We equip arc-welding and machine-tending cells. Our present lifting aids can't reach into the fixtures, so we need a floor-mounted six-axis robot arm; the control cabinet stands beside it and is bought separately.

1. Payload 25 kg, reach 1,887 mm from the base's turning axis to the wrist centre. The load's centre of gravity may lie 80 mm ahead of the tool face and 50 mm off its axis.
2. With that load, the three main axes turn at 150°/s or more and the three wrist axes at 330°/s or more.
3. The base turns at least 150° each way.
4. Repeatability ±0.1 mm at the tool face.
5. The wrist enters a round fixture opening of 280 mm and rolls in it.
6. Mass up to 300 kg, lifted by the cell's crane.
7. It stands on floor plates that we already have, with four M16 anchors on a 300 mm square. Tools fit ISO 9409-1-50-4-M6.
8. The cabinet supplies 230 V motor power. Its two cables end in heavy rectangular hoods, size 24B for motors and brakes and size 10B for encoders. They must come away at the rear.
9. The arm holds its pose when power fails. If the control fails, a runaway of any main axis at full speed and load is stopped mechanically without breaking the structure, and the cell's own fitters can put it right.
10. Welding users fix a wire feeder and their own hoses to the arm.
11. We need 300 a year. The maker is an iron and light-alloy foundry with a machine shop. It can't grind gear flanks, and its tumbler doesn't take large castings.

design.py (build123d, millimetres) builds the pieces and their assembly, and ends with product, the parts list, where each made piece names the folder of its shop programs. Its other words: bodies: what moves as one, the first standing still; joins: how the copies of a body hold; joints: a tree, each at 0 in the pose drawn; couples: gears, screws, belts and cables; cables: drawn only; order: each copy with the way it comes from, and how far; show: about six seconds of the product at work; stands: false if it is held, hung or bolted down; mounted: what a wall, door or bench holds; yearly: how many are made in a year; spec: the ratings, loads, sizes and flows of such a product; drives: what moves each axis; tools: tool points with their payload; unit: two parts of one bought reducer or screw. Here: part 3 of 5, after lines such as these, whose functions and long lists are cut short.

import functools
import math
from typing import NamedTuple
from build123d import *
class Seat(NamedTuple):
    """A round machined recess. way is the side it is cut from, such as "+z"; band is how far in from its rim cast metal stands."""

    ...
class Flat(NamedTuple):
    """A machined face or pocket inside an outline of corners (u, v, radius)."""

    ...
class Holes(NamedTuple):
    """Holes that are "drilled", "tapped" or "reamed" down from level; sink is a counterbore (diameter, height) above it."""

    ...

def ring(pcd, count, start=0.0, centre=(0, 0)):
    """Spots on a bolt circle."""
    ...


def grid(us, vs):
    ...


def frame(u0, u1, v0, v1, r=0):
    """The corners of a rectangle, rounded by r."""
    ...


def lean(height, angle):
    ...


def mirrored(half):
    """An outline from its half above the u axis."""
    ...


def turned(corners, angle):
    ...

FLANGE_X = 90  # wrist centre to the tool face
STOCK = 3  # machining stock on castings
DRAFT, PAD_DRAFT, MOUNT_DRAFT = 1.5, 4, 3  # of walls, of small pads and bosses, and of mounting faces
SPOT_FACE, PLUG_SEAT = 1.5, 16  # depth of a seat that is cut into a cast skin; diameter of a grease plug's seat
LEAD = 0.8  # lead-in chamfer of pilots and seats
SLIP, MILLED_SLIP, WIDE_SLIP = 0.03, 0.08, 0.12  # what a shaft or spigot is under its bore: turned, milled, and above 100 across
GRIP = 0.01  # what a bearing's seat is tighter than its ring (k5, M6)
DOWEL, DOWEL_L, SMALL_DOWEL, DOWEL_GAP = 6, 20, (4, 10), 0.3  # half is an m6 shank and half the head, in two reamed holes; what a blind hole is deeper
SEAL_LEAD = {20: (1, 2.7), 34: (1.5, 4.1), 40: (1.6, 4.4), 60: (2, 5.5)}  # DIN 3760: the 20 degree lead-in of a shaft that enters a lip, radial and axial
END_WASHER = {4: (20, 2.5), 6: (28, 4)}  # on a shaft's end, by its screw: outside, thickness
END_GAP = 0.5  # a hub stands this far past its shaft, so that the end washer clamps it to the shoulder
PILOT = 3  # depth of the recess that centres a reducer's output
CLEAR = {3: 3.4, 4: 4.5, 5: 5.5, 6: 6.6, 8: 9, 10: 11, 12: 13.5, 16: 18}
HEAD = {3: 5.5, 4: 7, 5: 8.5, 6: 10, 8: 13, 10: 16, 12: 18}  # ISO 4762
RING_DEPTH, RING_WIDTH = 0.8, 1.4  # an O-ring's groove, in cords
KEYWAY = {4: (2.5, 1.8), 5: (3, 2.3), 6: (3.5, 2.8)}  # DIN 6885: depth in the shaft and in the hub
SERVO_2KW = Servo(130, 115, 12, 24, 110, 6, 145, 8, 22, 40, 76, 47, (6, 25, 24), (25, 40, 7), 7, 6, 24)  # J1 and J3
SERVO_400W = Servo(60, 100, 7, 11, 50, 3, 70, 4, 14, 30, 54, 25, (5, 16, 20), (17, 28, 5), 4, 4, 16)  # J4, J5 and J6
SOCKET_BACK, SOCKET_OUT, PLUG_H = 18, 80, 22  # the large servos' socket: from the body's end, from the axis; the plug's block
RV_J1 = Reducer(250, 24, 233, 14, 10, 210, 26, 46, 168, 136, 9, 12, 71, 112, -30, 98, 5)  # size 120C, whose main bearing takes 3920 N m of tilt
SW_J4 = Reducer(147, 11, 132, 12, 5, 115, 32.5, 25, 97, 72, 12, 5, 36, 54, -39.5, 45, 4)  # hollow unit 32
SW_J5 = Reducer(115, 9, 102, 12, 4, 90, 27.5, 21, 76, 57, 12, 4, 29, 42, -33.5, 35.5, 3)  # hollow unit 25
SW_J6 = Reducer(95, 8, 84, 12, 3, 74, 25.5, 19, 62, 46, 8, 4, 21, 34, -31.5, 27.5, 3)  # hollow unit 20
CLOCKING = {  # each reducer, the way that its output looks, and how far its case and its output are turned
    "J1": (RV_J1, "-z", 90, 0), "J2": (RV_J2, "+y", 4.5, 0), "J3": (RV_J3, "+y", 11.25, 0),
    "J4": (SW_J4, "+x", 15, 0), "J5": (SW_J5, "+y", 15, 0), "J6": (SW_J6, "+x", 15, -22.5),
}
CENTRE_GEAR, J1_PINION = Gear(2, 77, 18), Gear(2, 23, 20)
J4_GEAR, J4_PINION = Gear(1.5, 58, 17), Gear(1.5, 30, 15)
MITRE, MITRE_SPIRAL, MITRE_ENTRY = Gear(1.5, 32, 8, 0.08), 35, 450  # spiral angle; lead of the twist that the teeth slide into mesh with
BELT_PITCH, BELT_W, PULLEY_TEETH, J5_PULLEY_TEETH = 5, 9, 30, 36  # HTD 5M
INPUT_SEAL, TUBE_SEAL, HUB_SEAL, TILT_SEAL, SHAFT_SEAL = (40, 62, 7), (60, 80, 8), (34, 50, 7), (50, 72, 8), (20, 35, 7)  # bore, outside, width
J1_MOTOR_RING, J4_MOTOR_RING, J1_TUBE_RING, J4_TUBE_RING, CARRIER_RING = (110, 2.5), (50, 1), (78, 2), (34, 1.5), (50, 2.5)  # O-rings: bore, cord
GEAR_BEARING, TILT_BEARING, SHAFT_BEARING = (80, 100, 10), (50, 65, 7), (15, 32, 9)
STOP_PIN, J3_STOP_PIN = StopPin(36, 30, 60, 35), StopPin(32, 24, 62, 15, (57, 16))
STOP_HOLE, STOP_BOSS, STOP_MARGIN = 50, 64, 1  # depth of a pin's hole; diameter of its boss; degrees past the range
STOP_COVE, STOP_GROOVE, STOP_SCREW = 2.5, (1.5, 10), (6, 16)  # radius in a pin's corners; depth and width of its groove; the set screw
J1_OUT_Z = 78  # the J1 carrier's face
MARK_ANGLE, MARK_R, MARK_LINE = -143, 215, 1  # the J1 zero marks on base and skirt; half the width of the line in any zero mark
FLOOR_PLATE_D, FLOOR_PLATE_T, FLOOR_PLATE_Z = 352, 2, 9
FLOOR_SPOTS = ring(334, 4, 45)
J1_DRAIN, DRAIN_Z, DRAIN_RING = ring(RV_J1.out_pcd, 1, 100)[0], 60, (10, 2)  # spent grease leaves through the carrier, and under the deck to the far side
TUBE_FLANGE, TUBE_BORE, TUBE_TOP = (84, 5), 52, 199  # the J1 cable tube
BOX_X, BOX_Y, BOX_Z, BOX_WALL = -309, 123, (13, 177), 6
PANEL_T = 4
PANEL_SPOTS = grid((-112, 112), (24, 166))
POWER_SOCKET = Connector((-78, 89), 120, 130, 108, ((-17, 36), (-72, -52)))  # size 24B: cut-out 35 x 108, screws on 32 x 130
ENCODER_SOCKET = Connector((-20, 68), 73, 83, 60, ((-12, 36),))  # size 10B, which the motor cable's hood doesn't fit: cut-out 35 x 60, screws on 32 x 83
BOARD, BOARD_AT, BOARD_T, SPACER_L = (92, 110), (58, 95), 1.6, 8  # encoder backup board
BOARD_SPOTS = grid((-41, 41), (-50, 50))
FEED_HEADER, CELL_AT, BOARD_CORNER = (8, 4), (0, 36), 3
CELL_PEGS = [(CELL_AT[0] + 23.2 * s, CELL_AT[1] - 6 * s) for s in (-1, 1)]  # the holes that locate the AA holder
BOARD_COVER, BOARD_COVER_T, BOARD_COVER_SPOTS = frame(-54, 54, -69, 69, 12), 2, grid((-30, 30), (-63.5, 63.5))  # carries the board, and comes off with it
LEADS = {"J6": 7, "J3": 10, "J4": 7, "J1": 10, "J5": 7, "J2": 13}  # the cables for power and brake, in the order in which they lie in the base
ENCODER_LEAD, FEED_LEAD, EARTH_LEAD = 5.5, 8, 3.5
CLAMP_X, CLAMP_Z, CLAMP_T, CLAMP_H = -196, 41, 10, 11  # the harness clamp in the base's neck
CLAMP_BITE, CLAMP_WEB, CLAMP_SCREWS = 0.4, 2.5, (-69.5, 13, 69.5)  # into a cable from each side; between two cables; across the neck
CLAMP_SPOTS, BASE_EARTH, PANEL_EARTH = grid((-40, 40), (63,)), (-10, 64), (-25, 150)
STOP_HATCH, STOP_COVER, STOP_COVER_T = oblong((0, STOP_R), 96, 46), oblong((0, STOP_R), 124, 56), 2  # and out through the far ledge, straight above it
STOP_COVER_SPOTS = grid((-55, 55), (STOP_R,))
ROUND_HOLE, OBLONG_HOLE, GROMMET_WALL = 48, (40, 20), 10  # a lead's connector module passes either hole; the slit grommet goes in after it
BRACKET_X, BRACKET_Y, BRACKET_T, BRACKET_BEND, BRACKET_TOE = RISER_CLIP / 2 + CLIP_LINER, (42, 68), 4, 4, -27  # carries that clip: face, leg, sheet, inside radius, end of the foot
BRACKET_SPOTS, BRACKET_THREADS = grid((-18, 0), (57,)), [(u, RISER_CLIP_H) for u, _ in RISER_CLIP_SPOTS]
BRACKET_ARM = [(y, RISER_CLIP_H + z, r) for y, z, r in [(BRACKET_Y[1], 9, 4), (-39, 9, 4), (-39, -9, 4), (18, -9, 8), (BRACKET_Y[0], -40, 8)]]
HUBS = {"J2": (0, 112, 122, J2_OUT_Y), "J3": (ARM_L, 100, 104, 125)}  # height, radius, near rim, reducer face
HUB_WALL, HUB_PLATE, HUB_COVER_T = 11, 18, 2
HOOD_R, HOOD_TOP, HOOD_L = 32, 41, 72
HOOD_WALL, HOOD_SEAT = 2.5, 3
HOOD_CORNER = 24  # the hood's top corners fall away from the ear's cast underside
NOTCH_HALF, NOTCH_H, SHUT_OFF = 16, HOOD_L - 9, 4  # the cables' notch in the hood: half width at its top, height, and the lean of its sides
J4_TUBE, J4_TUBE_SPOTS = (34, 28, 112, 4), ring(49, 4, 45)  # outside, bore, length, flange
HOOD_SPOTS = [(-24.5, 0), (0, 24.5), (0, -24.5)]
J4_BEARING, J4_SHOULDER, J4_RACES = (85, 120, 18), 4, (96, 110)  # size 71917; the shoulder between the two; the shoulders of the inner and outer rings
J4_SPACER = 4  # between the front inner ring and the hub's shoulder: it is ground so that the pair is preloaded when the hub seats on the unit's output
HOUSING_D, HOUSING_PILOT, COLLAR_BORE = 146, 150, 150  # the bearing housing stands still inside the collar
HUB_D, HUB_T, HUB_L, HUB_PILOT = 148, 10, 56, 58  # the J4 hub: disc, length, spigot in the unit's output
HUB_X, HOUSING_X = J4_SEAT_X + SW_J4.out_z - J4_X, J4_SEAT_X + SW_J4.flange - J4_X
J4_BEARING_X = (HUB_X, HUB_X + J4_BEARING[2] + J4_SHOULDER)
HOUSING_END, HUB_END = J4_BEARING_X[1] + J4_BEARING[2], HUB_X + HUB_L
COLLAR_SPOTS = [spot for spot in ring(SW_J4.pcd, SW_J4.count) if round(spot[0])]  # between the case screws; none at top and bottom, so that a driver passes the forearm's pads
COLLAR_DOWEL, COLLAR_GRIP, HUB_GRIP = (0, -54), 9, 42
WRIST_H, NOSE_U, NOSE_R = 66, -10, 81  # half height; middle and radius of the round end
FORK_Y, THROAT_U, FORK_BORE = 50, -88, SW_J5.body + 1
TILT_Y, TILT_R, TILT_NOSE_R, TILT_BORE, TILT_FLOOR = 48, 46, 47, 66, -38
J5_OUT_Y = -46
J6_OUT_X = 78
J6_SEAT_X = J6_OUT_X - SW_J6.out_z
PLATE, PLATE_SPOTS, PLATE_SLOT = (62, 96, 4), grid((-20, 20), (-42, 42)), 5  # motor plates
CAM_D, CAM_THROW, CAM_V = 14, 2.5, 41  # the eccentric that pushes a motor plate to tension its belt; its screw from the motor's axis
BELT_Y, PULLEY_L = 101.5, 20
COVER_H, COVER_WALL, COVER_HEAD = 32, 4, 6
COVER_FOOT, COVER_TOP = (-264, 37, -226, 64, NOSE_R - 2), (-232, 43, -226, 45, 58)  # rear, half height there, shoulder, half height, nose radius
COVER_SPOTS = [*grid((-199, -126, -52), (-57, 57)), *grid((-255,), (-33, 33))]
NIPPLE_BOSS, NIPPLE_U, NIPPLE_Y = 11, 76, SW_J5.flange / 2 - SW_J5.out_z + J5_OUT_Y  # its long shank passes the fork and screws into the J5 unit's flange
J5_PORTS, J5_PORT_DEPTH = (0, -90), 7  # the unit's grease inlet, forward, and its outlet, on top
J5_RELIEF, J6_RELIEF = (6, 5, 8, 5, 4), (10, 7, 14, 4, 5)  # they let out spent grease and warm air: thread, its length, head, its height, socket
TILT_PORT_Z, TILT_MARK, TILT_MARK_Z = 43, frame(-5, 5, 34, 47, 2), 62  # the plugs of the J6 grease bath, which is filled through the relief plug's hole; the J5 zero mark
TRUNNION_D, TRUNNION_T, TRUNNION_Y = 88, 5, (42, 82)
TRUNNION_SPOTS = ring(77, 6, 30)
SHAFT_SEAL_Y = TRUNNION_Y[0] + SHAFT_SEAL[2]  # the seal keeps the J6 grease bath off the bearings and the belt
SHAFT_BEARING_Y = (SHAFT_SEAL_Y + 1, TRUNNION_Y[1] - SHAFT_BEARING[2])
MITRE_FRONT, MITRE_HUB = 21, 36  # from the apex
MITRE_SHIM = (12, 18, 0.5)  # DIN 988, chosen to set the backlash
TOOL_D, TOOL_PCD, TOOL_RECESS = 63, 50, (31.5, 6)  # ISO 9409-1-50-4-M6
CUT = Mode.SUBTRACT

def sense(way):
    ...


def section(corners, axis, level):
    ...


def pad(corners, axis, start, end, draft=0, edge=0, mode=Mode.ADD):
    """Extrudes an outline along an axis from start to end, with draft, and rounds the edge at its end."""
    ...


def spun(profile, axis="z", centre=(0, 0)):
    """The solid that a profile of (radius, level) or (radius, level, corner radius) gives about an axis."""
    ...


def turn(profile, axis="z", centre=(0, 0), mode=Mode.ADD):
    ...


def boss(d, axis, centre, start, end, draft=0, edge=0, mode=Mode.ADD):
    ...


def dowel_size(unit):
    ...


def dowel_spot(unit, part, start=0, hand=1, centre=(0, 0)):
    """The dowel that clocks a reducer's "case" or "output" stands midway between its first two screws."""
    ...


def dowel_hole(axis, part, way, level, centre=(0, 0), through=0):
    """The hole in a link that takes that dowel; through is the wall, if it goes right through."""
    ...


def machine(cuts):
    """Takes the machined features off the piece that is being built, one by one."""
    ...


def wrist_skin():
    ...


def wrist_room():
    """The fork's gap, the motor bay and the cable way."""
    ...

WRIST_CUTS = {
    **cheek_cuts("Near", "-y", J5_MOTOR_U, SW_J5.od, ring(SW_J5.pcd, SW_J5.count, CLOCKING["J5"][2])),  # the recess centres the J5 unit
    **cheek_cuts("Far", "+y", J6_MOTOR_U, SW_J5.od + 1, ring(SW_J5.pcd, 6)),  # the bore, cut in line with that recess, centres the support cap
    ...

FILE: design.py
WRIST_RELIEF = {"Relief plug hole": Holes("+z", [(0, NIPPLE_Y)], WRIST_H - 1, "drilled", J5_RELIEF[2] + 0.5, WRIST_H - SW_J5.od / 2, True)}


def make_wrist_fork():
    with BuildPart() as wrist:
        add(wrist_skin())
        add(wrist_room(), mode=CUT)
        machine({**WRIST_CUTS, **WRIST_RELIEF})
    return wrist.part


def cover_plan(rear, low, shoulder, half, nose, z):
    corner = math.sqrt(nose**2 - half**2)
    return section(mirrored([(rear, low), (shoulder, half), (NOSE_U + corner, half), (NOSE_U + nose**2 / corner, 0, nose)]), "z", z)


@functools.cache
def cover_skin():
    rear, low, shoulder, half, nose = COVER_FOOT
    with BuildPart() as cover:
        loft([cover_plan(*COVER_FOOT, -2), cover_plan(rear + 0.4, low - 0.3, shoulder, half - 0.4, nose - 0.4, COVER_HEAD), cover_plan(*COVER_TOP, COVER_H)], ruled=True)
    return cover.part


def cover_room():
    """Room for a belt drive."""
    with BuildPart() as room:
        loft([cover_plan(-247, 36, -230, 51, 68, -3), cover_plan(-246, 35, -230, 50, 67, 10), cover_plan(-231, 33, -224, 41, 55, COVER_H - COVER_WALL)], ruled=True)
    return room.part


COVER_CUTS = {
    "Seat face": Flat("-z", frame(-280, NOSE_U + NOSE_R + 12, -WRIST_H - 12, WRIST_H + 12, 25), 0, 3, 48),
    "Screw holes": Holes("+z", COVER_SPOTS, COVER_HEAD, "drilled", CLEAR[4], COVER_HEAD, True, (8, 17)),
}


def make_wrist_cover():
    with BuildPart() as cover:
        add(cover_skin())
        add(cover_room(), mode=CUT)
        machine(COVER_CUTS)
    return cover.part


@functools.cache
def tilt_skin():
    wide = TILT_Y + STOCK
    with BuildPart() as tilt:
        turn([(0, -wide), (TILT_R - 1, -wide), (TILT_R - 1, wide), (0, wide)], "y")
        turn([(0, 5), (42, 5), (43, 38, 8), (TILT_NOSE_R, 45, 4), (TILT_NOSE_R, J6_SEAT_X + STOCK), (0, J6_SEAT_X + STOCK)], "x")
        pad(TILT_MARK, "z", TILT_R - 6, TILT_MARK_Z, DRAFT)
        pad(frame(-MARK_LINE, MARK_LINE, TILT_MARK[0][1] - 1, TILT_Y), "z", TILT_MARK_Z + 1, TILT_MARK_Z - 1, 10, mode=CUT)
    return tilt.part


@functools.cache
def tilt_room():
    with BuildPart() as room:
        boss(TILT_BORE - 2 * STOCK, "y", (0, 0), TILT_Y + 8, TILT_FLOOR + STOCK)
        turn([(0, 0), (27, 0), (27, 31), (SW_J6.body / 2 - STOCK, 34), (SW_J6.body / 2 - STOCK, J6_SEAT_X + 8), (0, J6_SEAT_X + 8)], "x")
    return room.part


TILT_CUTS = {
    "Trunnion face": Seat("+y", (0, 0), TILT_Y, 2 * TILT_R + 10, STOCK + 1, 22),
    "Floor": Seat("+y", (0, 0), TILT_FLOOR, TILT_BORE - 20, STOCK + 1),
    "Trunnion bore": Seat("+y", (0, 0), TILT_FLOOR, TILT_BORE, TILT_Y - TILT_FLOOR, 15, LEAD),
    "Trunnion threads": Holes("+y", TRUNNION_SPOTS, TILT_Y, "tapped", 4, 9),
    "J5 output face": Seat("-y", (0, 0), -TILT_Y, 2 * TILT_R + 10, STOCK + 1),
    "J5 output pilot": Seat("-y", (0, 0), J5_OUT_Y, SW_J5.out_d, TILT_Y + J5_OUT_Y, 0, 0.5),
    "Hollow shaft relief": Seat("-y", (0, 0), J5_OUT_Y + 2, 38, 2),
    "J5 screw holes": Holes("-y", ring(SW_J5.out_pcd, SW_J5.out_count), J5_OUT_Y, "drilled", CLEAR[4], TILT_FLOOR - J5_OUT_Y, True),
    "J5 dowel": dowel_hole("J5", "output", "-y", J5_OUT_Y),
    "J6 unit face": Seat("+x", (0, 0), J6_SEAT_X, 2 * TILT_NOSE_R + 10, STOCK + 1, 19),
    "J6 unit pilot": Seat("+x", (0, 0), J6_SEAT_X - 35, SW_J6.body, 35, 11, LEAD),
    "J6 unit threads": Holes("+x", ring(SW_J6.pcd, SW_J6.count, 15), J6_SEAT_X, "tapped", SW_J6.screw, 9),
    "J6 unit dowel": dowel_hole("J6", "case", "+x", J6_SEAT_X),
    **{f"Grease {name}": Holes(way, [(0, 0)], sense(way) * TILT_PORT_Z, "tapped", 10, TILT_PORT_Z - TILT_BORE / 2, True, (PLUG_SEAT, 4), 1) for name, way in (("inlet", "+z"), ("outlet", "-z"))},
}


def make_tilt_housing():
    with BuildPart() as tilt:
        add(tilt_skin())
        add(tilt_room(), mode=CUT)
        machine(TILT_CUTS)
    return tilt.part


# ---------------------------------------------------------------- gears, shafts and other turned pieces


def flank(gear):
    """Half a tooth, from root to tip: (radius, angle from the tooth's middle)."""
    pitch, pressure = gear.module * gear.teeth / 2, math.radians(20)
    base, root, tip = pitch * math.cos(pressure), pitch - 1.25 * gear.module, pitch + gear.module
    half = (math.pi * gear.module / 2 - gear.backlash) / (2 * pitch) + math.tan(pressure) - pressure
    roll = lambda r: math.acos(min(base / r, 1))
    return [(r, half - math.tan(roll(r)) + roll(r)) for r in (root + (tip - root) * k / 4 for k in range(5))]


def toothed(count, half, place, start=0):
    """A wheel's outline from half a tooth; place puts (radius, angle) into space."""
    edges, step = [], 2 * math.pi / count
    for k in range(count):
        middle = (k + start) * step
        up, down = [place(r, middle - a) for r, a in half], [place(r, middle + a) for r, a in half[::-1]]
        edges += [Edge.make_spline(up), Edge.make_line(up[-1], down[0]), Edge.make_spline(down), Edge.make_line(down[-1], place(half[0][0], middle + step - half[0][1]))]
    return Wire(edges)


# The four spur gears go to a gear shop after hardening, which grinds their flanks to grade 6; the stock for that isn't drawn
def teeth(gear, z):
    """Extrudes involute spur teeth up from z."""
    extrude(Face(toothed(gear.teeth, flank(gear), lambda r, a: Vector(r * math.cos(a), r * math.sin(a), z))), gear.width, dir=(0, 0, 1))


def keyway(bore, width, start, end):
    pad(frame(0, bore / 2 + KEYWAY[width][1], -width / 2, width / 2), "z", start, end, mode=CUT)


def key_seat(shaft, key):
    width, length, middle = key
    return Flat("+x", frame(-width / 2, width / 2, middle - length / 2, middle + length / 2, width / 2), shaft / 2 - KEYWAY[width][0], KEYWAY[width][0] + 1)


def lead_in(d, end):
    """The last two corners of a shaft that enters a seal's lip with this end."""
    radial, axial = SEAL_LEAD[round(d)]
    return [(d / 2, end - axial), (d / 2 - radial, end)]


CENTRE_JOURNAL = (GEAR_BEARING[0] + GRIP) / 2
CENTRE_OUTSIDE = [(62, -2), (62, 1), (79, 1), (79, 19), (43, 19), (43, 24), (CENTRE_JOURNAL, 24), (CENTRE_JOURNAL, 33.2), (CENTRE_JOURNAL - LEAD, 34)]
CENTRE_INSIDE = [(32, 34), (32, 0), (RV_J1.in_d / 2, 0), (RV_J1.in_d / 2, -1.5), (RV_J1.in_d / 2 + 0.5, -2)]
CENTRE_HOLES = {"Screw holes": Holes("+z", ring(RV_J1.in_pcd, 6), 13, "drilled", CLEAR[5], 13, True, (9.5, 7))}


def make_centre_gear():
    with BuildPart() as gear:
        turn([(min(r, 70), z) for r, z in CENTRE_OUTSIDE] + CENTRE_INSIDE)
        teeth(CENTRE_GEAR, 1)
        boss(2 * CENTRE_INSIDE[0][0], "z", (0, 0), -3, 35, mode=CUT)
        machine(CENTRE_HOLES)
    return gear.part


J4_GEAR_INSIDE = [(19, J4_GEAR.width - 2), (19, 0), (SW_J4.in_d / 2, 0), (SW_J4.in_d / 2, -1.5), (SW_J4.in_d / 2 + 0.5, -2)]
J4_GEAR_HOLES = {"Screw holes": Holes("+z", ring(SW_J4.in_pcd, 6), J4_GEAR.width - 2, "drilled", CLEAR[4], J4_GEAR.width - 2, True)}


def make_j4_gear():
    with BuildPart() as gear:
        teeth(J4_GEAR, -2)
        turn([(0, J4_GEAR.width - 2), *J4_GEAR_INSIDE, (0, -2)], mode=CUT)
        machine(J4_GEAR_HOLES)
    return gear.part


PINIONS = {"J1": (J1_PINION, SERVO_2KW, 36, 18), "J4": (J4_PINION, SERVO_400W, 30, 14)}  # teeth, motor, hub, hub length


def hub_length(motor):
    """From the shoulder of a motor's shaft to the end washer."""
    return motor.shaft_l + END_GAP - motor.shoulder


def pinion_inside(name):
    """The bore, and the recess that the end washer lies in."""
    gear, motor, _, length = PINIONS[name]
    r, recess, floor = motor.shaft / 2, END_WASHER[motor.end][0] / 2 + 1, hub_length(motor)
    return [(r + 0.3, 0), (r, 0.3), (r, floor), (recess, floor), (recess, length + gear.width)]


def pinion(name):
    gear, motor, hub, length = PINIONS[name]
    top = length + gear.width
    with BuildPart() as wheel:
        turn([(0, 0), (hub / 2 - 0.5, 0), (hub / 2, 0.5), (hub / 2, length), (0, length)])
        teeth(gear, length)
        turn([(0, 0), *pinion_inside(name), (0, top)], mode=CUT)
        keyway(motor.shaft, motor.key[0], 0, top)
    return wheel.part


def make_j1_pinion():
    return pinion("J1")


def make_j4_pinion():
    return pinion("J4")


TUBE_L = TUBE_TOP - J1_OUT_Z
TUBE_RIM, TUBE_REBATE, TUBE_PLAY = (TUBE_FLANGE[0] - SLIP) / 2, RING_DEPTH * J1_TUBE_RING[1], 0.2  # the carrier holds the flange down through its O-ring
TUBE_OUTSIDE = [(TUBE_RIM, -TUBE_FLANGE[1]), (TUBE_RIM, -TUBE_REBATE), (J1_TUBE_RING[0] / 2, -TUBE_REBATE), (J1_TUBE_RING[0] / 2, -TUBE_PLAY),
                (TUBE_SEAL[0] / 2, -TUBE_PLAY), *lead_in(TUBE_SEAL[0], TUBE_L)]
TUBE_INSIDE = [(TUBE_BORE / 2 + 1, TUBE_L), (TUBE_BORE / 2, TUBE_L - 1), (TUBE_BORE / 2, 0), (ROUND_HOLE / 2, 0), (ROUND_HOLE / 2, 1 - TUBE_FLANGE[1]), (ROUND_HOLE / 2 + 1, -TUBE_FLANGE[1])]


def make_j1_cable_tube():
    with BuildPart() as tube:
        turn(TUBE_OUTSIDE + TUBE_INSIDE)
    return tube.part


LINER_R = (J4_TUBE[0] - SLIP) / 2
LINER_OUTSIDE = [(HOOD_R, -J4_TUBE[3]), (HOOD_R, 0), (LINER_R, 0), *lead_in(2 * LINER_R, J4_TUBE[2])]
LINER_INSIDE = [(J4_TUBE[1] / 2 + 0.5, J4_TUBE[2]), (J4_TUBE[1] / 2, J4_TUBE[2] - 1), (J4_TUBE[1] / 2, -2), (J4_TUBE[1] / 2 + 2, -J4_TUBE[3])]
LINER_HOLES = {"Screw holes": Holes("-z", J4_TUBE_SPOTS + HOOD_SPOTS, -J4_TUBE[3], "drilled", CLEAR[3], J4_TUBE[3], True)}


def make_j4_cable_tube():
    with BuildPart() as tube:
        turn(LINER_OUTSIDE + LINER_INSIDE)
        machine(LINER_HOLES)
    return tube.part


HOUSING_R, HOUSING_SEAT = (HOUSING_PILOT - MILLED_SLIP) / 2, (J4_BEARING[1] - GRIP) / 2
HOUSING_OUTSIDE = [(HOUSING_R - 0.5, HOUSING_X), (HOUSING_R, HOUSING_X + 0.5), (HOUSING_R, -1), (HOUSING_D / 2, -1), (HOUSING_D / 2, HOUSING_END - 0.5), (HOUSING_D / 2 - 0.5, HOUSING_END)]
HOUSING_INSIDE = [(HOUSING_SEAT + 0.5, HOUSING_END), (HOUSING_SEAT, HOUSING_END - 0.5), (HOUSING_SEAT, J4_BEARING_X[1]), (J4_RACES[1] / 2, J4_BEARING_X[1]), (J4_RACES[1] / 2, HUB_X + J4_BEARING[2]),
                  (HOUSING_SEAT, HUB_X + J4_BEARING[2]), (HOUSING_SEAT, HUB_X - 1), (HOUSING_SEAT + 0.5, HUB_X - 2), (HOUSING_SEAT + 0.5, HOUSING_X)]
J4_CASE_SPOTS = ring(SW_J4.pcd, SW_J4.count, CLOCKING["J4"][2])
HOUSING_HOLES = {"Screw holes": Holes("+z", J4_CASE_SPOTS, HOUSING_END, "drilled", CLEAR[SW_J4.screw], HOUSING_END - HOUSING_X, True)}


def make_j4_bearing_housing():
    """The J4 unit's screws clamp it and the unit's flange to the elbow."""
    with BuildPart() as housing:
        turn(HOUSING_OUTSIDE + HOUSING_INSIDE)
        machine(HOUSING_HOLES)
    return housing.part


HUB_R, HUB_JOURNAL, HUB_SPIGOT, HUB_STACK = (HUB_D - WIDE_SLIP) / 2, (J4_BEARING[0] + GRIP) / 2, (HUB_PILOT - SLIP) / 2, HOUSING_END - HUB_X + J4_SPACER
HUB_OUTSIDE = [(HUB_SPIGOT - 0.5, 0.5 - PILOT), (HUB_SPIGOT, 1 - PILOT), (HUB_SPIGOT, 0), (HUB_JOURNAL - LEAD, 0), (HUB_JOURNAL, LEAD), (HUB_JOURNAL, HUB_STACK), (J4_RACES[0] / 2, HUB_STACK),
               (J4_RACES[0] / 2, HUB_L - HUB_T), (HUB_R - 0.5, HUB_L - HUB_T), (HUB_R, HUB_L - HUB_T + 0.5), (HUB_R, HUB_L - LEAD), (HUB_R - LEAD, HUB_L)]
HUB_SEAT, HUB_SHOULDER = HUB_SEAL[1] / 2, 4
HUB_MOUTH = HUB_SHOULDER + HUB_SEAL[2] + 1
HUB_INSIDE = [(HUB_SEAT + 3.5, HUB_L), (HUB_SEAT + 3, HUB_L - 0.5), (HUB_SEAT + 3, HUB_MOUTH), (HUB_SEAT + 0.4, HUB_MOUTH), (HUB_SEAT, HUB_MOUTH - 1), (HUB_SEAT, HUB_SHOULDER),
              (HUB_SEAT - 2, HUB_SHOULDER), (HUB_SEAT - 2, 0.5 - PILOT)]
HUB_HOLES = {
    "Output screw holes": Holes("+z", ring(SW_J4.out_pcd, SW_J4.out_count), HUB_GRIP, "drilled", CLEAR[5], HUB_GRIP, True, (HEAD[5] + 1, HUB_L - HUB_GRIP + 1)),
    "Ways to the case screws": Holes("+z", J4_CASE_SPOTS, HUB_L, "drilled", HEAD[SW_J4.screw] + 1, HUB_T, True),
    "Collar threads": Holes("+z", COLLAR_SPOTS, HUB_L, "tapped", 6, HUB_T, True),
    "Dowel": Holes("+z", [COLLAR_DOWEL], HUB_L, "reamed", DOWEL, HUB_T, True),
    "Output dowel": dowel_hole("J4", "output", "-z", 0),
}


def make_j4_hub():
    with BuildPart() as hub:
        turn(HUB_OUTSIDE + HUB_INSIDE)
        machine(HUB_HOLES)
    return hub.part


TOOL_T = FLANGE_X - J6_OUT_X
TOOL_OUTSIDE = [(33.5, -2), (34, -1.5), (34, 4.5), (33.5, 5), (TOOL_D / 2, 5), (TOOL_D / 2, TOOL_T - 0.5), (TOOL_D / 2 - 0.5, TOOL_T)]
TOOL_FRONT = [(TOOL_RECESS[0] / 2 + 0.5, TOOL_T), (TOOL_RECESS[0] / 2, TOOL_T - 0.5), (TOOL_RECESS[0] / 2, TOOL_T - TOOL_RECESS[1]), (0, TOOL_T - TOOL_RECESS[1])]
TOOL_BACK = [(0, 2), (15, 2), (15, 0), (SW_J6.out_d / 2, 0), (SW_J6.out_d / 2, -1.5), (SW_J6.out_d / 2 + 0.5, -2)]
TOOL_HOLES = {
    "Output screw holes": Holes("+z", ring(SW_J6.out_pcd, SW_J6.out_count, 22.5), 6, "drilled", CLEAR[4], 6, True, (7.5, TOOL_T - 5)),
    "Tool threads": Holes("+z", ring(TOOL_PCD, 4, 45), TOOL_T, "tapped", 6, TOOL_T, True),
    "Tool pin hole": Holes("+z", [(0, TOOL_PCD / 2)], TOOL_T, "reamed", 6, TOOL_T, True),
    "Output dowel": dowel_hole("J6", "output", "-z", 0),  # blind, so that the pin is caught
    "J6 zero mark": Flat("+z", frame(-1.25, 1.25, TOOL_D / 2 + 0.5, TOOL_D / 2 + 6, 1.25), 3.5, 2),
}


def make_tool_flange():
    with BuildPart() as flange:
        turn(TOOL_OUTSIDE + TOOL_FRONT + TOOL_BACK)
        machine(TOOL_HOLES)
    return flange.part


def trunnion_profile():
    (a, b), seat, width, journal = TRUNNION_Y, (SHAFT_BEARING[1] - GRIP) / 2, SHAFT_BEARING[2], (TILT_BEARING[0] + GRIP) / 2
    pilot = (TILT_BORE - SLIP) / 2
    outside = [(pilot - LEAD, a), (pilot, a + LEAD), (pilot, TILT_Y), (TRUNNION_D / 2, TILT_Y), (TRUNNION_D / 2, TILT_Y + TRUNNION_T), (journal, TILT_Y + TRUNNION_T), (journal, b - 3), (journal - 1.2, b)]
    inner, seal = SHAFT_BEARING_Y[0] + width, SHAFT_SEAL[1] / 2
    inside = [(seat + 0.5, b), (seat, b - 0.5), (seat, b - width), (seat - 2, b - width), (seat - 2, inner), (seat, inner), (seat, SHAFT_SEAL_Y + 0.5), (seat + 0.5, SHAFT_SEAL_Y),
              (seal, SHAFT_SEAL_Y), (seal, a + 1), (seal + 0.4, a)]
    return outside, inside


TRUNNION_HOLES = {"Screw holes": Holes("+z", TRUNNION_SPOTS, TILT_Y + TRUNNION_T, "drilled", CLEAR[4], TRUNNION_T, True)}


def make_trunnion():
    outside, inside = trunnion_profile()
    with BuildPart() as trunnion:
        turn(outside + inside)
        machine(TRUNNION_HOLES)
    return trunnion.part


CAP_R, CAP_SPIGOT, CAP_SEAT = SW_J5.od / 2, (FORK_BORE - SLIP) / 2, (TILT_BEARING[1] - GRIP) / 2
CAP_SEAL, CAP_BEARING = TILT_SEAL[2] + 1, TILT_SEAL[2] + 1 + TILT_BEARING[2]
CAP_OUTSIDE = [(CAP_SPIGOT - 0.5, -4), (CAP_SPIGOT, -3.5), (CAP_SPIGOT, 0), (CAP_R - LEAD, 0), (CAP_R, LEAD), (CAP_R, SW_J5.flange), (42, SW_J5.flange), (42, 19), (41, 20)]
CAP_INSIDE = [(30.5, 20), (30.5, CAP_BEARING), (CAP_SEAT, CAP_BEARING), (CAP_SEAT, CAP_SEAL + 0.5), (CAP_SEAT + 0.5, CAP_SEAL),
              (TILT_SEAL[1] / 2, CAP_SEAL), (TILT_SEAL[1] / 2, 1), (TILT_SEAL[1] / 2 + 0.4, 0), (43, 0), (43, -4)]
CAP_HOLES = {"Screw holes": Holes("+z", ring(SW_J5.pcd, 6), SW_J5.flange, "drilled", CLEAR[4], SW_J5.flange, True)}


def make_support_cap():
    with BuildPart() as cap:
        turn(CAP_OUTSIDE + CAP_INSIDE)
        machine(CAP_HOLES)
    return cap.part


PULLEY_Y = BELT_Y + BELT_W / 2 + 1.5 - PULLEY_L  # where a pulley's hub begins
MITRE_BORE, MITRE_KEY, PULLEY_KEY = 12, (4, 10, 28.5), (5, 16, 97)
SHAFT_Y = (MITRE_FRONT + END_GAP, PULLEY_Y + PULLEY_L - END_GAP)
GEAR_END, SHAFT_JOURNAL, PULLEY_END = (MITRE_BORE - SLIP) / 2, (SHAFT_BEARING[0] + GRIP) / 2, (SERVO_400W.shaft - SLIP) / 2
SHAFT_COLLAR, SHAFT_TRACK = MITRE_HUB + MITRE_SHIM[2], SHAFT_SEAL[0] / 2
SHAFT_OUTSIDE = [(GEAR_END - 0.5, SHAFT_Y[0]), (GEAR_END, SHAFT_Y[0] + 0.5), (GEAR_END, SHAFT_COLLAR), *[(r, SHAFT_COLLAR - z) for r, z in lead_in(SHAFT_SEAL[0], 0)[::-1]],
                 (SHAFT_TRACK, SHAFT_BEARING_Y[0]), (SHAFT_JOURNAL, SHAFT_BEARING_Y[0]),
                 (SHAFT_JOURNAL, PULLEY_Y - 1.5), (PULLEY_END, PULLEY_Y - 0.5), (PULLEY_END, SHAFT_Y[1] - 0.5), (PULLEY_END - 0.5, SHAFT_Y[1])]
SHAFT_KEYS = {"Gear key seat": key_seat(MITRE_BORE, MITRE_KEY), "Pulley key seat": key_seat(SERVO_400W.shaft, PULLEY_KEY)}
SHAFT_THREADS = {"Gear end thread": Holes("-z", [(0, 0)], SHAFT_Y[0], "tapped", 4, 11), "Pulley end thread": Holes("+z", [(0, 0)], SHAFT_Y[1], "tapped", 4, 11)}


def make_cross_shaft():
    with BuildPart() as shaft:
        turn([(0, SHAFT_Y[0]), *SHAFT_OUTSIDE, (0, SHAFT_Y[1])])
        machine({**SHAFT_KEYS, **SHAFT_THREADS})
    return shaft.part


def stop_profile(pin):
    """From the foot of the shank to the top."""
    shank, stem, top = (pin.shank - MILLED_SLIP) / 2, pin.stem / 2, pin.head[0] / 2 if pin.head else pin.stem / 2
    head = [(stem, pin.length - pin.head[1], STOP_COVE), (top - 1, pin.length - pin.head[1]), (top, pin.length - pin.head[1] + 1)] if pin.head else []
    return [(shank - 1, -STOP_HOLE), (shank, 1 - STOP_HOLE), (shank, 0), (stem, 0, STOP_COVE), *head, (top, pin.length - 1), (top - 1, pin.length)]


def stop_groove(pin):
    """Radius of its floor, and its two ends."""
    return pin.shank / 2 - STOP_GROOVE[0], -pin.groove - STOP_GROOVE[1] / 2, STOP_GROOVE[1] / 2 - pin.groove


def stop_pin(pin):
    floor, low, high = stop_groove(pin)
    with BuildPart() as part:
        turn([(0, -STOP_HOLE), *stop_profile(pin), (0, pin.length)])
        turn([(floor, low, STOP_COVE), (floor + 5, low), (floor + 5, high), (floor, high, STOP_COVE)], mode=CUT)
    return part.part


def make_stop_pin():
    return stop_pin(STOP_PIN)


def make_j3_stop_pin():
    return stop_pin(J3_STOP_PIN)


BELT_LAND, BELT_BACK, GROOVE_W, GROOVE_DEPTH = 0.57, 1.17, 3.2, 2.2  # HTD 5M, from the pitch line


def pitch_radius(count):
    return count * BELT_PITCH / (2 * math.pi)


def grooves(count, start, end):
    """Cuts a pulley's round-bottomed grooves."""
    floor = pitch_radius(count) - BELT_LAND - GROOVE_DEPTH
    groove = [(floor, -GROOVE_W / 2, GROOVE_W / 2), (floor + 3, -GROOVE_W / 2), (floor + 3, GROOVE_W / 2), (floor, GROOVE_W / 2, GROOVE_W / 2)]
    extrude([section(turned(groove, 360 * k / count), "z", start) for k in range(count)], end - start, dir=(0, 0, 1), mode=CUT)


DRIVEN_R = pitch_radius(J5_PULLEY_TEETH) - BELT_LAND
DRIVEN_OUTSIDE = [(DRIVEN_R - 0.5, -4.5), (DRIVEN_R, -4), (DRIVEN_R, 5.5), (DRIVEN_R - 0.5, 6), (25, 6), (25, 8.5)]  # no flange: the belt slides on from the side
DRIVEN_INSIDE = [(22, 8.5), (22, 4), (14, 4), (14, 0), (SW_J5.in_d / 2, 0), (SW_J5.in_d / 2, -4), (SW_J5.in_d / 2 + 0.5, -4.5)]
DRIVEN_HOLES = {"Screw holes": Holes("-z", ring(SW_J5.in_pcd, 6), 0, "drilled", CLEAR[3], 4, True)}

def make_j5_pulley():
    with BuildPart() as pulley:
        turn(DRIVEN_OUTSIDE + DRIVEN_INSIDE)
        grooves(J5_PULLEY_TEETH, DRIVEN_OUTSIDE[0][1], DRIVEN_OUTSIDE[3][1])
        machine(DRIVEN_HOLES)
    return pulley.part


# ---------------------------------------------------------------- sheet pieces, the hood and the board


def plate(edge, thickness, holes, windows=()):
    """A flat blank: a diameter or an outline, with round holes (diameter, spots) and shaped windows."""
    with BuildPart() as blank:
        with BuildSketch():
            if isinstance(edge, list):
                add(section(edge, "z", 0))
            else:
                Circle(edge / 2)
            for d, spots in holes:
                with Locations(*spots):
                    Circle(d / 2, mode=CUT)
            for window in windows:
                add(section(window, "z", 0), mode=CUT)
        extrude(amount=thickness)
    return blank.part


def connector_spots(c):
    return grid((-16, 16), (-c.screws / 2, c.screws / 2))


PANEL = frame(-BOX_Y + 1.5, BOX_Y - 1.5, BOX_Z[0] + 1.5, BOX_Z[1] - 1.5, 5)
BOARD_WINDOW = frame(BOARD_AT[0] - BOARD[0] / 2 - 2, BOARD_AT[0] + BOARD[0] / 2 + 2, BOARD_AT[1] - BOARD[1] / 2 - 2, BOARD_AT[1] + BOARD[1] / 2 + 2, 4)
SOCKETS = (POWER_SOCKET, ENCODER_SOCKET)
PANEL_WINDOWS = [*(frame(c.at[0] - 17.5, c.at[0] + 17.5, c.at[1] - c.window / 2, c.at[1] + c.window / 2, 2) for c in SOCKETS), BOARD_WINDOW]
CONNECTOR_THREADS = [(c.at[0] + u, c.at[1] + v) for c in SOCKETS for u, v in connector_spots(c)]
PANEL_THREADS = [*CONNECTOR_THREADS, *((BOARD_AT[0] + u, BOARD_AT[1] + v) for u, v in BOARD_COVER_SPOTS), PANEL_EARTH]
PLATE_EDGE = frame(-PLATE[0] / 2, PLATE[0] / 2, -PLATE[1] / 2, PLATE[1] / 2, 6)
PLATE_SLOTS = [frame(u - (PLATE_SLOT + CLEAR[5]) / 2, u + (PLATE_SLOT + CLEAR[5]) / 2, v - CLEAR[5] / 2, v + CLEAR[5] / 2, CLEAR[5] / 2) for u, v in PLATE_SPOTS]
PLATE_PILOT, PLATE_THREADS = SERVO_400W.pilot + 0.3, ring(SERVO_400W.pcd, 4, 45)
CAM_NOTCH = [(CAM_D / 2 + 0.3, PLATE[1] / 2), (CAM_D / 2 + 0.3, CAM_V - 11, 2), (-CAM_D / 2, CAM_V - 11, 2), (-CAM_D / 2, PLATE[1] / 2)]
CAM_HOLES = {"Screw hole": Holes("+z", [(0, CAM_THROW)], PLATE[2], "drilled", CLEAR[4], PLATE[2], True), "Peg hole": Holes("+z", [(0, -3.5)], PLATE[2], "drilled", 3, PLATE[2], True)}


def make_connector_panel():
    return plate(PANEL, PANEL_T, [(CLEAR[5], PANEL_SPOTS), (4, PANEL_THREADS)], PANEL_WINDOWS)


def make_board_cover():
    return plate(BOARD_COVER, BOARD_COVER_T, [(CLEAR[4], BOARD_COVER_SPOTS), (CLEAR[3], BOARD_SPOTS)])


def lanes(diameters, way):
    """The cables that lie side by side on one side of the clamp's middle screw: (diameter, place)."""
    return [(d, CLAMP_SCREWS[1] + way * (5 + sum(diameters[:k]) + k * CLAMP_WEB + d / 2)) for k, d in enumerate(diameters)]


(EARTH_LANE, *POWER_LANES), ENCODER_LANES = lanes([EARTH_LEAD, *LEADS.values()], -1), lanes([ENCODER_LEAD] * len(LEADS), 1)
CLAMP_END, CLAMP_AXES = CLAMP_SCREWS[-1] + 5, [(u, CLAMP_T / 2) for u in CLAMP_SCREWS]
BAR_HOLES = {"Screw holes": Holes("+y", CLAMP_AXES, CLAMP_Z + CLAMP_H, "drilled", CLEAR[4], CLAMP_H, True), "Ear holes": Holes("+z", CLAMP_SPOTS, CLAMP_T, "drilled", CLEAR[6], CLAMP_T, True)}
JAW_THREADS = {"Threads": Holes("+y", CLAMP_AXES, CLAMP_Z, "tapped", 4, CLAMP_H, True)}


def notches(z):
    return [(d, [(u, z)]) for d, u in [EARTH_LANE, *POWER_LANES, *ENCODER_LANES]]


def clamp_bar_blank():
    low, top = CLAMP_Z, CLAMP_Z + CLAMP_H
    ears = [corner for u, v in CLAMP_SPOTS[::-1] for corner in [(u + 9, top, 2), (u + 9, v + 9, 6), (u - 9, v + 9, 6), (u - 9, top, 2)]]
    return plate([(-CLAMP_END, low), (CLAMP_END, low), (CLAMP_END, top, 1), *ears, (-CLAMP_END, top, 1)], CLAMP_T, notches(low - CLAMP_BITE))


def make_clamp_bar():
    with BuildPart() as bar:
        add(clamp_bar_blank())
        machine(BAR_HOLES)
    return bar.part


def clamp_jaw_blank():
    low, top = CLAMP_Z - CLAMP_H, CLAMP_Z
    return plate([(-CLAMP_END, low, 2), (CLAMP_END, low, 2), (CLAMP_END, top), (-CLAMP_END, top)], CLAMP_T, notches(top + CLAMP_BITE))


def make_clamp_jaw():
    with BuildPart() as jaw:
        add(clamp_jaw_blank())
        machine(JAW_THREADS)
    return jaw.part


BRACKET_HOLES = {"Screw holes": Holes("+z", BRACKET_SPOTS, BRACKET_T, "drilled", CLEAR[6], BRACKET_T, True)}
BRACKET_CUTS = {"Clip threads": Holes("+x", BRACKET_THREADS, BRACKET_X + BRACKET_T, "tapped", 5, BRACKET_T, True)}


def make_riser_bracket():
    x, t, r, (near, far) = BRACKET_X, BRACKET_T, BRACKET_BEND, BRACKET_Y
    with BuildPart() as bracket:
        pad([(BRACKET_TOE, 0), (x + t, 0, r + t), (x + t, r + t), (x, r + t), (x, t, r), (BRACKET_TOE, t)], "y", near, far)  # foot and bend
        pad([(near, r + t), (far, r + t), *BRACKET_ARM], "x", x, x + t)
        machine({**BRACKET_HOLES, **BRACKET_CUTS})
    return bracket.part


def make_floor_plate():
    return plate(FLOOR_PLATE_D, FLOOR_PLATE_T, [(CLEAR[5], FLOOR_SPOTS)])


def hub_cover(name):
    """Diameter and screw spots of the cover on one of the arm's hubs."""
    r = HUBS[name][1]
    return 2 * r - 8, ring(2 * r - 28, 4, 45)


def make_j2_hub_cover():
    d, spots = hub_cover("J2")
    return plate(d, HUB_COVER_T, [(CLEAR[5], spots)])


def make_j3_hub_cover():
    d, spots = hub_cover("J3")
    return plate(d, HUB_COVER_T, [(CLEAR[5], spots)])


def make_motor_plate():
    return plate([*PLATE_EDGE[:3], *CAM_NOTCH, PLATE_EDGE[3]], PLATE[2], [(PLATE_PILOT, [(0, 0)]), (4, PLATE_THREADS)], PLATE_SLOTS)


def make_belt_cam():
    """A peg spanner turns it about its screw, which then locks it."""
    with BuildPart() as cam:
        add(plate(CAM_D, PLATE[2], []))
        machine(CAM_HOLES)
    return cam.part


def make_stop_cover():
    return plate(STOP_COVER, STOP_COVER_T, [(CLEAR[5], STOP_COVER_SPOTS)])


def hood_plan(inset):
    r, top = HOOD_R - inset, HOOD_TOP - inset
    return [(-r, -top, HOOD_CORNER - inset), (r, -top, HOOD_CORNER - inset), (r, r, r - 0.5), (-r, r, r - 0.5)]


def hood_skin():
    with BuildPart() as skin:
        pad(hood_plan(0), "z", 0, HOOD_L, 1, 4)
    return skin.part


def hood_notch(end):
    foot = NOTCH_HALF + lean(NOTCH_H, SHUT_OFF)
    pad([(-foot, 0), (foot, 0), (NOTCH_HALF, NOTCH_H, 8), (-NOTCH_HALF, NOTCH_H, 8)], "x", 10, end)


def hood_room():
    """The inside, and the notch that the cables enter by."""
    with BuildPart() as room:
        pad(hood_plan(HOOD_WALL), "z", 0, HOOD_L - HOOD_WALL, 1.1, 1.5)
        for spot in HOOD_SPOTS:
            boss(12, "z", spot, -1, HOOD_L, -1, mode=CUT)
        hood_notch(HOOD_R + 1)
    return [room.part]


def hood_screw_wells():
    seat, r = HOOD_SEAT, CLEAR[3] / 2
    return [spun([(0, 0), (r, 0), (r + 0.1, seat), (3.7, seat), (4.3, HOOD_L), (0, HOOD_L)], "z", spot) for spot in HOOD_SPOTS]


def make_cable_hood():
    with BuildPart() as hood:
        add(hood_skin())
        add([*hood_room(), *hood_screw_wells()], mode=CUT)
    return hood.part


def make_backup_board():
    return plate(frame(-BOARD[0] / 2, BOARD[0] / 2, -BOARD[1] / 2, BOARD[1] / 2, BOARD_CORNER), BOARD_T, [(3.2, BOARD_SPOTS), (2.6, CELL_PEGS)])


# ---------------------------------------------------------------- bought units: servo motors (shaft along +z from the flange's face)

PLUG_60 = (20, 24)  # diameter and length of the small servos' straight plug: its leads leave in line, so it passes the J4 tube beside two others
SOCKET_60 = (14, 11)  # their angled socket, which looks across the end of the cap: from the motor's axis, and from the cap


def servo_stator(m):
    half, n, room = m.frame / 2, m.frame / 2 - m.notch, m.cap / 2 + (8 if m.frame > 100 else -3)
    cross = [c for k in range(4) for c in turned([(half, -n, 1), (half, n, 1), (n, n, m.notch / 5)], 90 * k)]
    bevel = m.frame / 9
    with BuildPart() as stator:
        pad([c for k in range(4) for c in turned([(half, bevel - half), (half, half - bevel)], 90 * k)], "z", 0, -m.flange)
        pad(cross, "z", -m.flange, -m.length)
        turn([(0, 0), (m.pilot / 2, 0), (m.pilot / 2, m.spigot - 0.5), (m.pilot / 2 - 0.5, m.spigot), (0, m.spigot)])
        boss(2 * room, "z", (0, 0), -m.flange - 4, -m.length + 4, mode=CUT)
        boss(m.seal[0] + 0.1, "z", (0, 0), m.spigot, -m.flange - 5, mode=CUT)
        boss(m.seal[1], "z", (0, 0), m.spigot, m.spigot - m.seal[2], mode=CUT)
        boss(m.shaft + 0.1, "z", (0, 0), 0, -m.length, mode=CUT)
        machine({"Screw holes": Holes("+z", ring(m.pcd, 4, 45), 0, "drilled", CLEAR[m.screw], m.flange)})
        if m.frame > 100:
            z = SOCKET_BACK - m.length
            pad(frame(-20, 20, z - 17, z + 17, 4), "y", 1 - half, -SOCKET_OUT)
            boss(m.socket, "y", (0, z), -SOCKET_OUT, -SOCKET_OUT - 9)
            boss(10, "z", (50, 8), -m.length, -m.length - 2, edge=1)  # cap of the brake's release screw
    return stator.part


def servo_rotor(m):
    """Shaft, magnet pack and brake disc."""
    r, pack, rear = (m.shaft - 0.01) / 2, m.cap / 2 - (6 if m.frame > 100 else 10), -m.length
    with BuildPart() as rotor:
        turn([(0, rear - 8), (r, rear - 8), (r, rear + 22), (pack, rear + 22), (pack, rear + 26), (r, rear + 26), (r, rear + 34), (pack, rear + 34), (pack, -m.flange - 10),
              (m.seal[0] / 2, -m.flange - 10), (m.seal[0] / 2, m.shoulder), (r, m.shoulder), (r, m.shaft_l - 0.7), (r - 0.7, m.shaft_l), (0, m.shaft_l)])
        machine({"Key seat": key_seat(m.shaft, m.key)})
        boss(m.end, "z", (0, 0), m.shaft_l, m.shaft_l - 3 * m.end, mode=CUT)
    return rotor.part


def servo_brake(m):
    """Magnet body and armature; the springs press the armature on the rotor's disc."""
    r = m.cap / 2 + (7 if m.frame > 100 else -4)
    with BuildPart() as brake:
        turn([(m.shaft / 2 + 2, 4 - m.length), (r, 4 - m.length), (r, 21.8 - m.length), (m.shaft / 2 + 2, 21.8 - m.length)])
    return brake.part


def servo_encoder(m):
    r, start, end = m.cap / 2, -m.length, -m.length - m.cap_l
    with BuildPart() as cap:
        turn([(0, start), (r + 2, start), (r + 2, start - 4), (r, start - 5), (r - 1, end, m.cap / 20), (0, end)])
        turn([(0, start), (r - 5, start), (r - 5, start - 9), (0, start - 9)], mode=CUT)
        if m.frame > 100:
            pad(frame(-17, 17, -m.frame / 2 + 1, -r + 4, 4), "z", start, start - 16, edge=3)  # lead duct to the socket
        else:
            y, z = SOCKET_60[0], end - SOCKET_60[1]
            pad(frame(-9, 9, y, y + 10, 0.5), "z", end + 3, z - 9, edge=0.4)
            boss(m.socket, "y", (0, z), y, y - 8)
    return cap.part


def motor_plug(m, tail):
    """An angled, keyed plug for power, brake and encoder, in the large socket's frame; its cables leave toward the flange."""
    with BuildPart() as plug:
        pad(frame(-18, 18, -16, 16, 4), "y", 0, -PLUG_H, edge=2)
        boss(28, "y", (0, 0), -PLUG_H, -PLUG_H - tail, edge=2)
        boss(m.socket, "y", (0, 0), 0, -9.5, mode=CUT)
    return plug.part


def make_small_plug():
    d, length = PLUG_60
    with BuildPart() as plug:
        boss(d, "y", (0, 0), 0, -length, edge=1)
        boss(SERVO_400W.socket, "y", (0, 0), 0, -8.5, mode=CUT)
    return plug.part


# ---------------------------------------------------------------- bought units: reducers

O_RING, O_RING_Z, RINGED = 2.5, -9, ("J1", "J2", "J3", "J4", "J6")  # cord, its groove in a case's pilot, and the units that have grease behind them


def case_seat(u):
    """The height of the flange's face that lies on the link."""
    return u.flange if u is SW_J5 else 0


def reducer_case(u):
    r, out, top = u.body / 2 - 0.005, u.out_d / 2 + 0.4, u.out_z - (5 if u.od > 150 else 3)
    floor, half = r - RING_DEPTH * O_RING, RING_WIDTH * O_RING / 2
    groove = [] if u is SW_J5 else [(r, O_RING_Z - half), (floor, O_RING_Z - half), (floor, O_RING_Z + half), (r, O_RING_Z + half)]
    if u.od > 150:
        inside = [(out, top), (out, -u.back)]
    else:
        shaft = hollow_shaft(u) / 2 + 0.4
        inside = [(out, top), (out, 2), (shaft, 2), (shaft, -u.back)]
    with BuildPart() as case:
        turn([(r - LEAD, -u.back), (r, LEAD - u.back), *groove, (r, 0), (u.od / 2 - 0.005, 0), (u.od / 2 - 0.005, u.flange - 0.5), (u.od / 2 - 0.5, u.flange), (r, u.flange), (r, top - LEAD), (r - LEAD, top), *inside])
        machine({"Screw holes": Holes("-z", ring(u.pcd, u.count), 0, "drilled", CLEAR[u.screw], u.flange)})
        d, length = dowel_size(u)
        boss(d, "z", dowel_spot(u, "case"), case_seat(u) - length / 2, case_seat(u) + length / 2, mode=CUT)
        if u is SW_J5:
            with Locations(*[Rot(Z=angle - CLOCKING["J5"][2]) for angle in J5_PORTS]):
                turn([(0, out - 1), (1.5, out - 1), (1.5, u.od / 2 - J5_PORT_DEPTH), (3, u.od / 2 - J5_PORT_DEPTH), (3, u.od / 2), (0, u.od / 2)], "x", (0, u.flange / 2), CUT)  # grease ports
        if u is SW_J6:
            pad(turned(frame(r - 0.5, r + 1, -0.5, 0.5), 90 - CLOCKING["J6"][2]), "z", u.flange + 1, top, mode=CUT)  # J6 zero mark
    return case.part


def hollow_shaft(u):
    return u.bore + (8 if u.bore > 30 else 6 if u.bore > 25 else 5)


def reducer_output(u):
    r = u.out_d / 2 - 0.005
    low, bore = (12 - u.back, u.bore / 2) if u.od > 150 else (2.3, hollow_shaft(u) / 2 + 0.4)
    with BuildPart() as output:
        turn([(bore, low), (r, low), (r, u.out_z - 0.5), (r - 0.5, u.out_z), (bore, u.out_z)])
        for spot in ring(u.out_pcd, u.out_count):
            boss(u.out_screw, "z", spot, u.out_z, u.out_z - 2 * u.out_screw, mode=CUT)
        d, length = dowel_size(u)
        boss(d, "z", dowel_spot(u, "output"), u.out_z, u.out_z - length / 2, mode=CUT)
        if u is RV_J1:
            boss(8, "z", (J1_DRAIN[0], -J1_DRAIN[1]), low, u.out_z, mode=CUT)  # grease hole
        if u is SW_J4:
            boss(HUB_PILOT, "z", (0, 0), u.out_z, u.out_z - PILOT, mode=CUT)
    return output.part


def reducer_input(u):
    """A hollow input: the wave generator's shaft, or the J1 reducer's centre gear shaft."""
    if u is RV_J1:
        profile = [(32, u.in_z), (u.in_d / 2 - 0.005, u.in_z), (u.in_d / 2 - 0.005, 11 - u.back), (u.bore / 2 - 0.3, 11 - u.back), (u.bore / 2 - 0.3, 10), (32, 10)]
    else:
        profile = [(u.bore / 2, u.in_z), (u.in_d / 2 - 0.005, u.in_z), (u.in_d / 2 - 0.005, -u.back - 0.4), (hollow_shaft(u) / 2, -u.back - 0.4), (hollow_shaft(u) / 2, u.out_z + 1), (u.bore / 2, u.out_z + 1)]
    with BuildPart() as shaft:
        turn(profile)
        for spot in ring(u.in_pcd, 6):
            boss(u.in_screw, "z", spot, u.in_z, u.in_z + input_thread(u), mode=CUT)
    return shaft.part


def input_thread(u):
    return 10 if u is RV_J1 else -u.in_z - u.back - 0.9


INPUT_BORE, INPUT_WEB = 32, 10  # how deep the motor's shaft sits in an input gear, and the web that its screw holds


def input_gear(u):
    """The sun gear of a solid cycloidal reducer, keyed on the motor's shaft; the teeth aren't drawn."""
    r, a, end, shaft = u.in_d / 2, u.in_z, u.out_z - 12, SERVO_2KW.shaft / 2
    floor, (radial, axial) = a + INPUT_BORE, SEAL_LEAD[u.in_d]
    with BuildPart() as gear:
        turn([(shaft + 0.5, a), (r - radial, a), (r, a + axial), (r, floor + 8), (13, floor + 15), (13, end - 16), (r, end - 14), (r, end), (5.5, end),
              (5.5, floor + INPUT_WEB), (3.3, floor + INPUT_WEB), (3.3, floor), (shaft, floor), (shaft, a + 0.5)])
        keyway(2 * shaft, SERVO_2KW.key[0], a, floor)
    return gear.part


def case_ring(u):
    return round(u.body - 2 * RING_DEPTH * O_RING), O_RING


def o_ring(bore, cord):
    with BuildPart() as seal:
        Torus((bore + cord) / 2, cord / 2)
    return seal.part


# ---------------------------------------------------------------- other bought parts


def mitre_teeth(start, hand):
    """Spiral bevel teeth on a 45 degree cone whose apex is the origin."""
    r, root2 = MITRE.module * MITRE.teeth / 2, math.sqrt(2)
    half = [((a - r * root2) / root2, t * root2) for a, t in flank(MITRE._replace(teeth=MITRE.teeth * root2))]
    inner, twist = 1 - MITRE.width / (r * root2), hand * root2 * math.tan(math.radians(MITRE_SPIRAL))
    tip, step, back = half[-1][0], math.pi / MITRE.teeth, J6_SEAT_X + SW_J6.in_z

    def at(z, h, a):
        spot = Vector((r + h) * math.cos(a), (r + h) * math.sin(a), r - h) * (z / (r - h))
        return spot.rotate(Axis.Z, math.degrees(twist * math.log(spot.length / (r * root2 - MITRE.width / 2))))

    def gap(z):
        up, down = ([at(z, h, s * (step - a)) for h, a in [*half, (tip + 0.3, half[-1][1] - 0.01)]] for s in (1, -1))
        return Face(Wire([Edge.make_spline(up), Edge.make_line(up[-1], down[-1]), Edge.make_spline(down[::-1]), Edge.make_line(down[0], up[0])]))

    turn([(0, MITRE_FRONT), (r * inner - 1.6, MITRE_FRONT), (r * inner - 1.6, r * inner + 1.6), ((r + tip) * inner, (r - tip) * inner), (r + tip, r - tip), (r - 2.1, r + 2.1), (r - 2.1, back), (0, back)])
    toe, heel = r * inner - 2, r + 2
    cut = loft([gap(toe + (heel - toe) * k / 5) for k in range(6)], mode=Mode.PRIVATE)
    add([cut.rotate(Axis.Z, 360 * (k + start + 0.5) / MITRE.teeth) for k in range(MITRE.teeth)], mode=CUT)
    return back


def make_j6_mitre_gear():
    with BuildPart() as gear:
        back = mitre_teeth(0, 1)
        turn([(SW_J6.in_d / 2, back), (21, back), (21, back + 2), (SW_J6.in_d / 2, back + 2)])
        boss(16, "z", (0, 0), 0, back, mode=CUT)
        machine({"Screw holes": Holes("+z", ring(SW_J6.in_pcd, 6), back, "drilled", CLEAR[3], back - MITRE_FRONT)})
    return gear.part


def make_shaft_mitre_gear():
    with BuildPart() as gear:
        back = mitre_teeth(0.5, -1)
        boss(26, "z", (0, 0), back, MITRE_HUB)
        boss(MITRE_BORE, "z", (0, 0), 0, MITRE_HUB, mode=CUT)
        keyway(MITRE_BORE, MITRE_KEY[0], MITRE_FRONT - 1, MITRE_HUB)
    return gear.part


PULLEY_HUB, PULLEY_FLANGE = 33, 2.2


def pulley(length, flange):
    r, bore, first = pitch_radius(PULLEY_TEETH) - BELT_LAND, SERVO_400W.shaft, length - BELT_W - 3
    rim = [(r + flange, first), (r + flange, first + 1), (r, first + 1), (r, length - 1), (r + flange, length - 1), (r + flange, length)] if flange else [(r, first), (r, length - 0.5), (r - 0.5, length)]
    with BuildPart() as wheel:
        turn([(bore / 2, 0), (PULLEY_HUB / 2, 0), (PULLEY_HUB / 2, first), *rim, (bore / 2, length)])
        grooves(PULLEY_TEETH, *((first + 1, length - 1) if flange else (first, length)))
        keyway(bore, PULLEY_KEY[0], 0, length)
    return wheel.part


def make_pulley():
    """On a motor; its flanges guide the belt."""
    return pulley(hub_length(SERVO_400W), PULLEY_FLANGE)


def make_plain_pulley():
    """On the cross shaft; the belt slides on from the side."""
    return pulley(PULLEY_L, 0)


def belt(count, driven, span):
    """An endless toothed belt round the driven pulley at the origin and the motor's pulley at x = span."""
    r1, r2 = pitch_radius(driven), pitch_radius(PULLEY_TEETH)
    lean = math.asin((r1 - r2) / span)
    arc, run, whole = r1 * (math.pi / 2 + lean), span * math.cos(lean), count * BELT_PITCH

    def on_belt(s, h):
        s = (s + whole / 2) % whole - whole / 2
        way, s = math.copysign(1, s), abs(s)
        if s < arc:
            return -(r1 + h) * math.cos(s / r1), way * (r1 + h) * math.sin(s / r1)
        if s < arc + run:
            return (r1 + h) * math.sin(lean) + (s - arc) * math.cos(lean), way * ((r1 + h) * math.cos(lean) - (s - arc) * math.sin(lean))
        return span + (r2 + h) * math.cos((whole / 2 - s) / r2), way * (r2 + h) * math.sin((whole / 2 - s) / r2)

    tooth = [(-1.7, 0), (-1.4, 1), (-0.6, 1.9), (0.6, 1.9), (1.4, 1), (1.7, 0)]
    inside = Wire.make_polygon([on_belt(k * BELT_PITCH + s, -BELT_LAND - h) for k in range(count) for s, h in tooth])
    with BuildPart() as band:
        with BuildLine() as back:
            a, b, c, d = (on_belt(s, BELT_BACK) for s in (arc, arc + run, -arc - run, -arc))
            Line(a, b)
            ThreePointArc(b, (span + r2 + BELT_BACK, 0), c)
            Line(c, d)
            ThreePointArc(d, (-r1 - BELT_BACK, 0), a)
        extrude(Face(back.wire(), [inside]), BELT_W / 2, dir=(0, 0, 1), both=True)
    return band.part


def sleeve(bore, outside, width, edge=0):
    with BuildPart() as part:
        turn([(bore / 2, 0), (outside / 2, 0, edge), (outside / 2, width, edge), (bore / 2, width)])
    return part.part


def inner_ring(d, od, width):
    return sleeve(d, d + 0.32 * (od - d), width)


def outer_ring(d, od, width):
    return sleeve(d + 0.32 * (od - d) + 0.5, od, width, 0.3)


def sealed_ring(d, od, width):
    """An outer ring whose seals lie below its faces."""
    lip, race = (d + 0.32 * (od - d) + 0.5) / 2, (od - 0.32 * (od - d)) / 2
    with BuildPart() as part:
        turn([(lip, 1), (race, 1), (race, 0), (od / 2, 0, 1), (od / 2, width, 1), (race, width), (race, width - 1), (lip, width - 1)])
    return part.part


def floating_ring(part, d, od, width):
    """A ring of the bearing whose outer ring slides in its seat."""
    with BuildPart() as race:
        add((inner_ring if part == "inner" else outer_ring)(d, od, width))
        with Locations((0, 0, width / 2)):
            Torus((d + od) / 4, 0.14 * (od - d) + (0.03 if part == "outer" else 0), mode=CUT if part == "outer" else Mode.ADD)
    return race.part


def shaft_seal(d, od, width):
    """DIN 3760 A: the lip touches the shaft, and its open side looks to +z."""
    r, h = d / 2, (od - d) / 2
    case = [(r + a * h, b * width) for a, b in [(0.93, 0), (1, 0.1), (1, 0.9), (0.93, 1), (0.76, 1), (0.72, 0.28)]]
    lip = [(r + a * width, b * width) for a, b in [(0.3, 0.28), (0.36, 0.88), (0.23, 0.95), (0, 0.72), (0.22, 0)]]
    with BuildPart() as seal:
        turn(case + lip)
    return seal.part


def hex_socket(across, top, depth):
    pad(ring(across / math.cos(math.pi / 6), 6), "z", top, top - depth, mode=CUT)
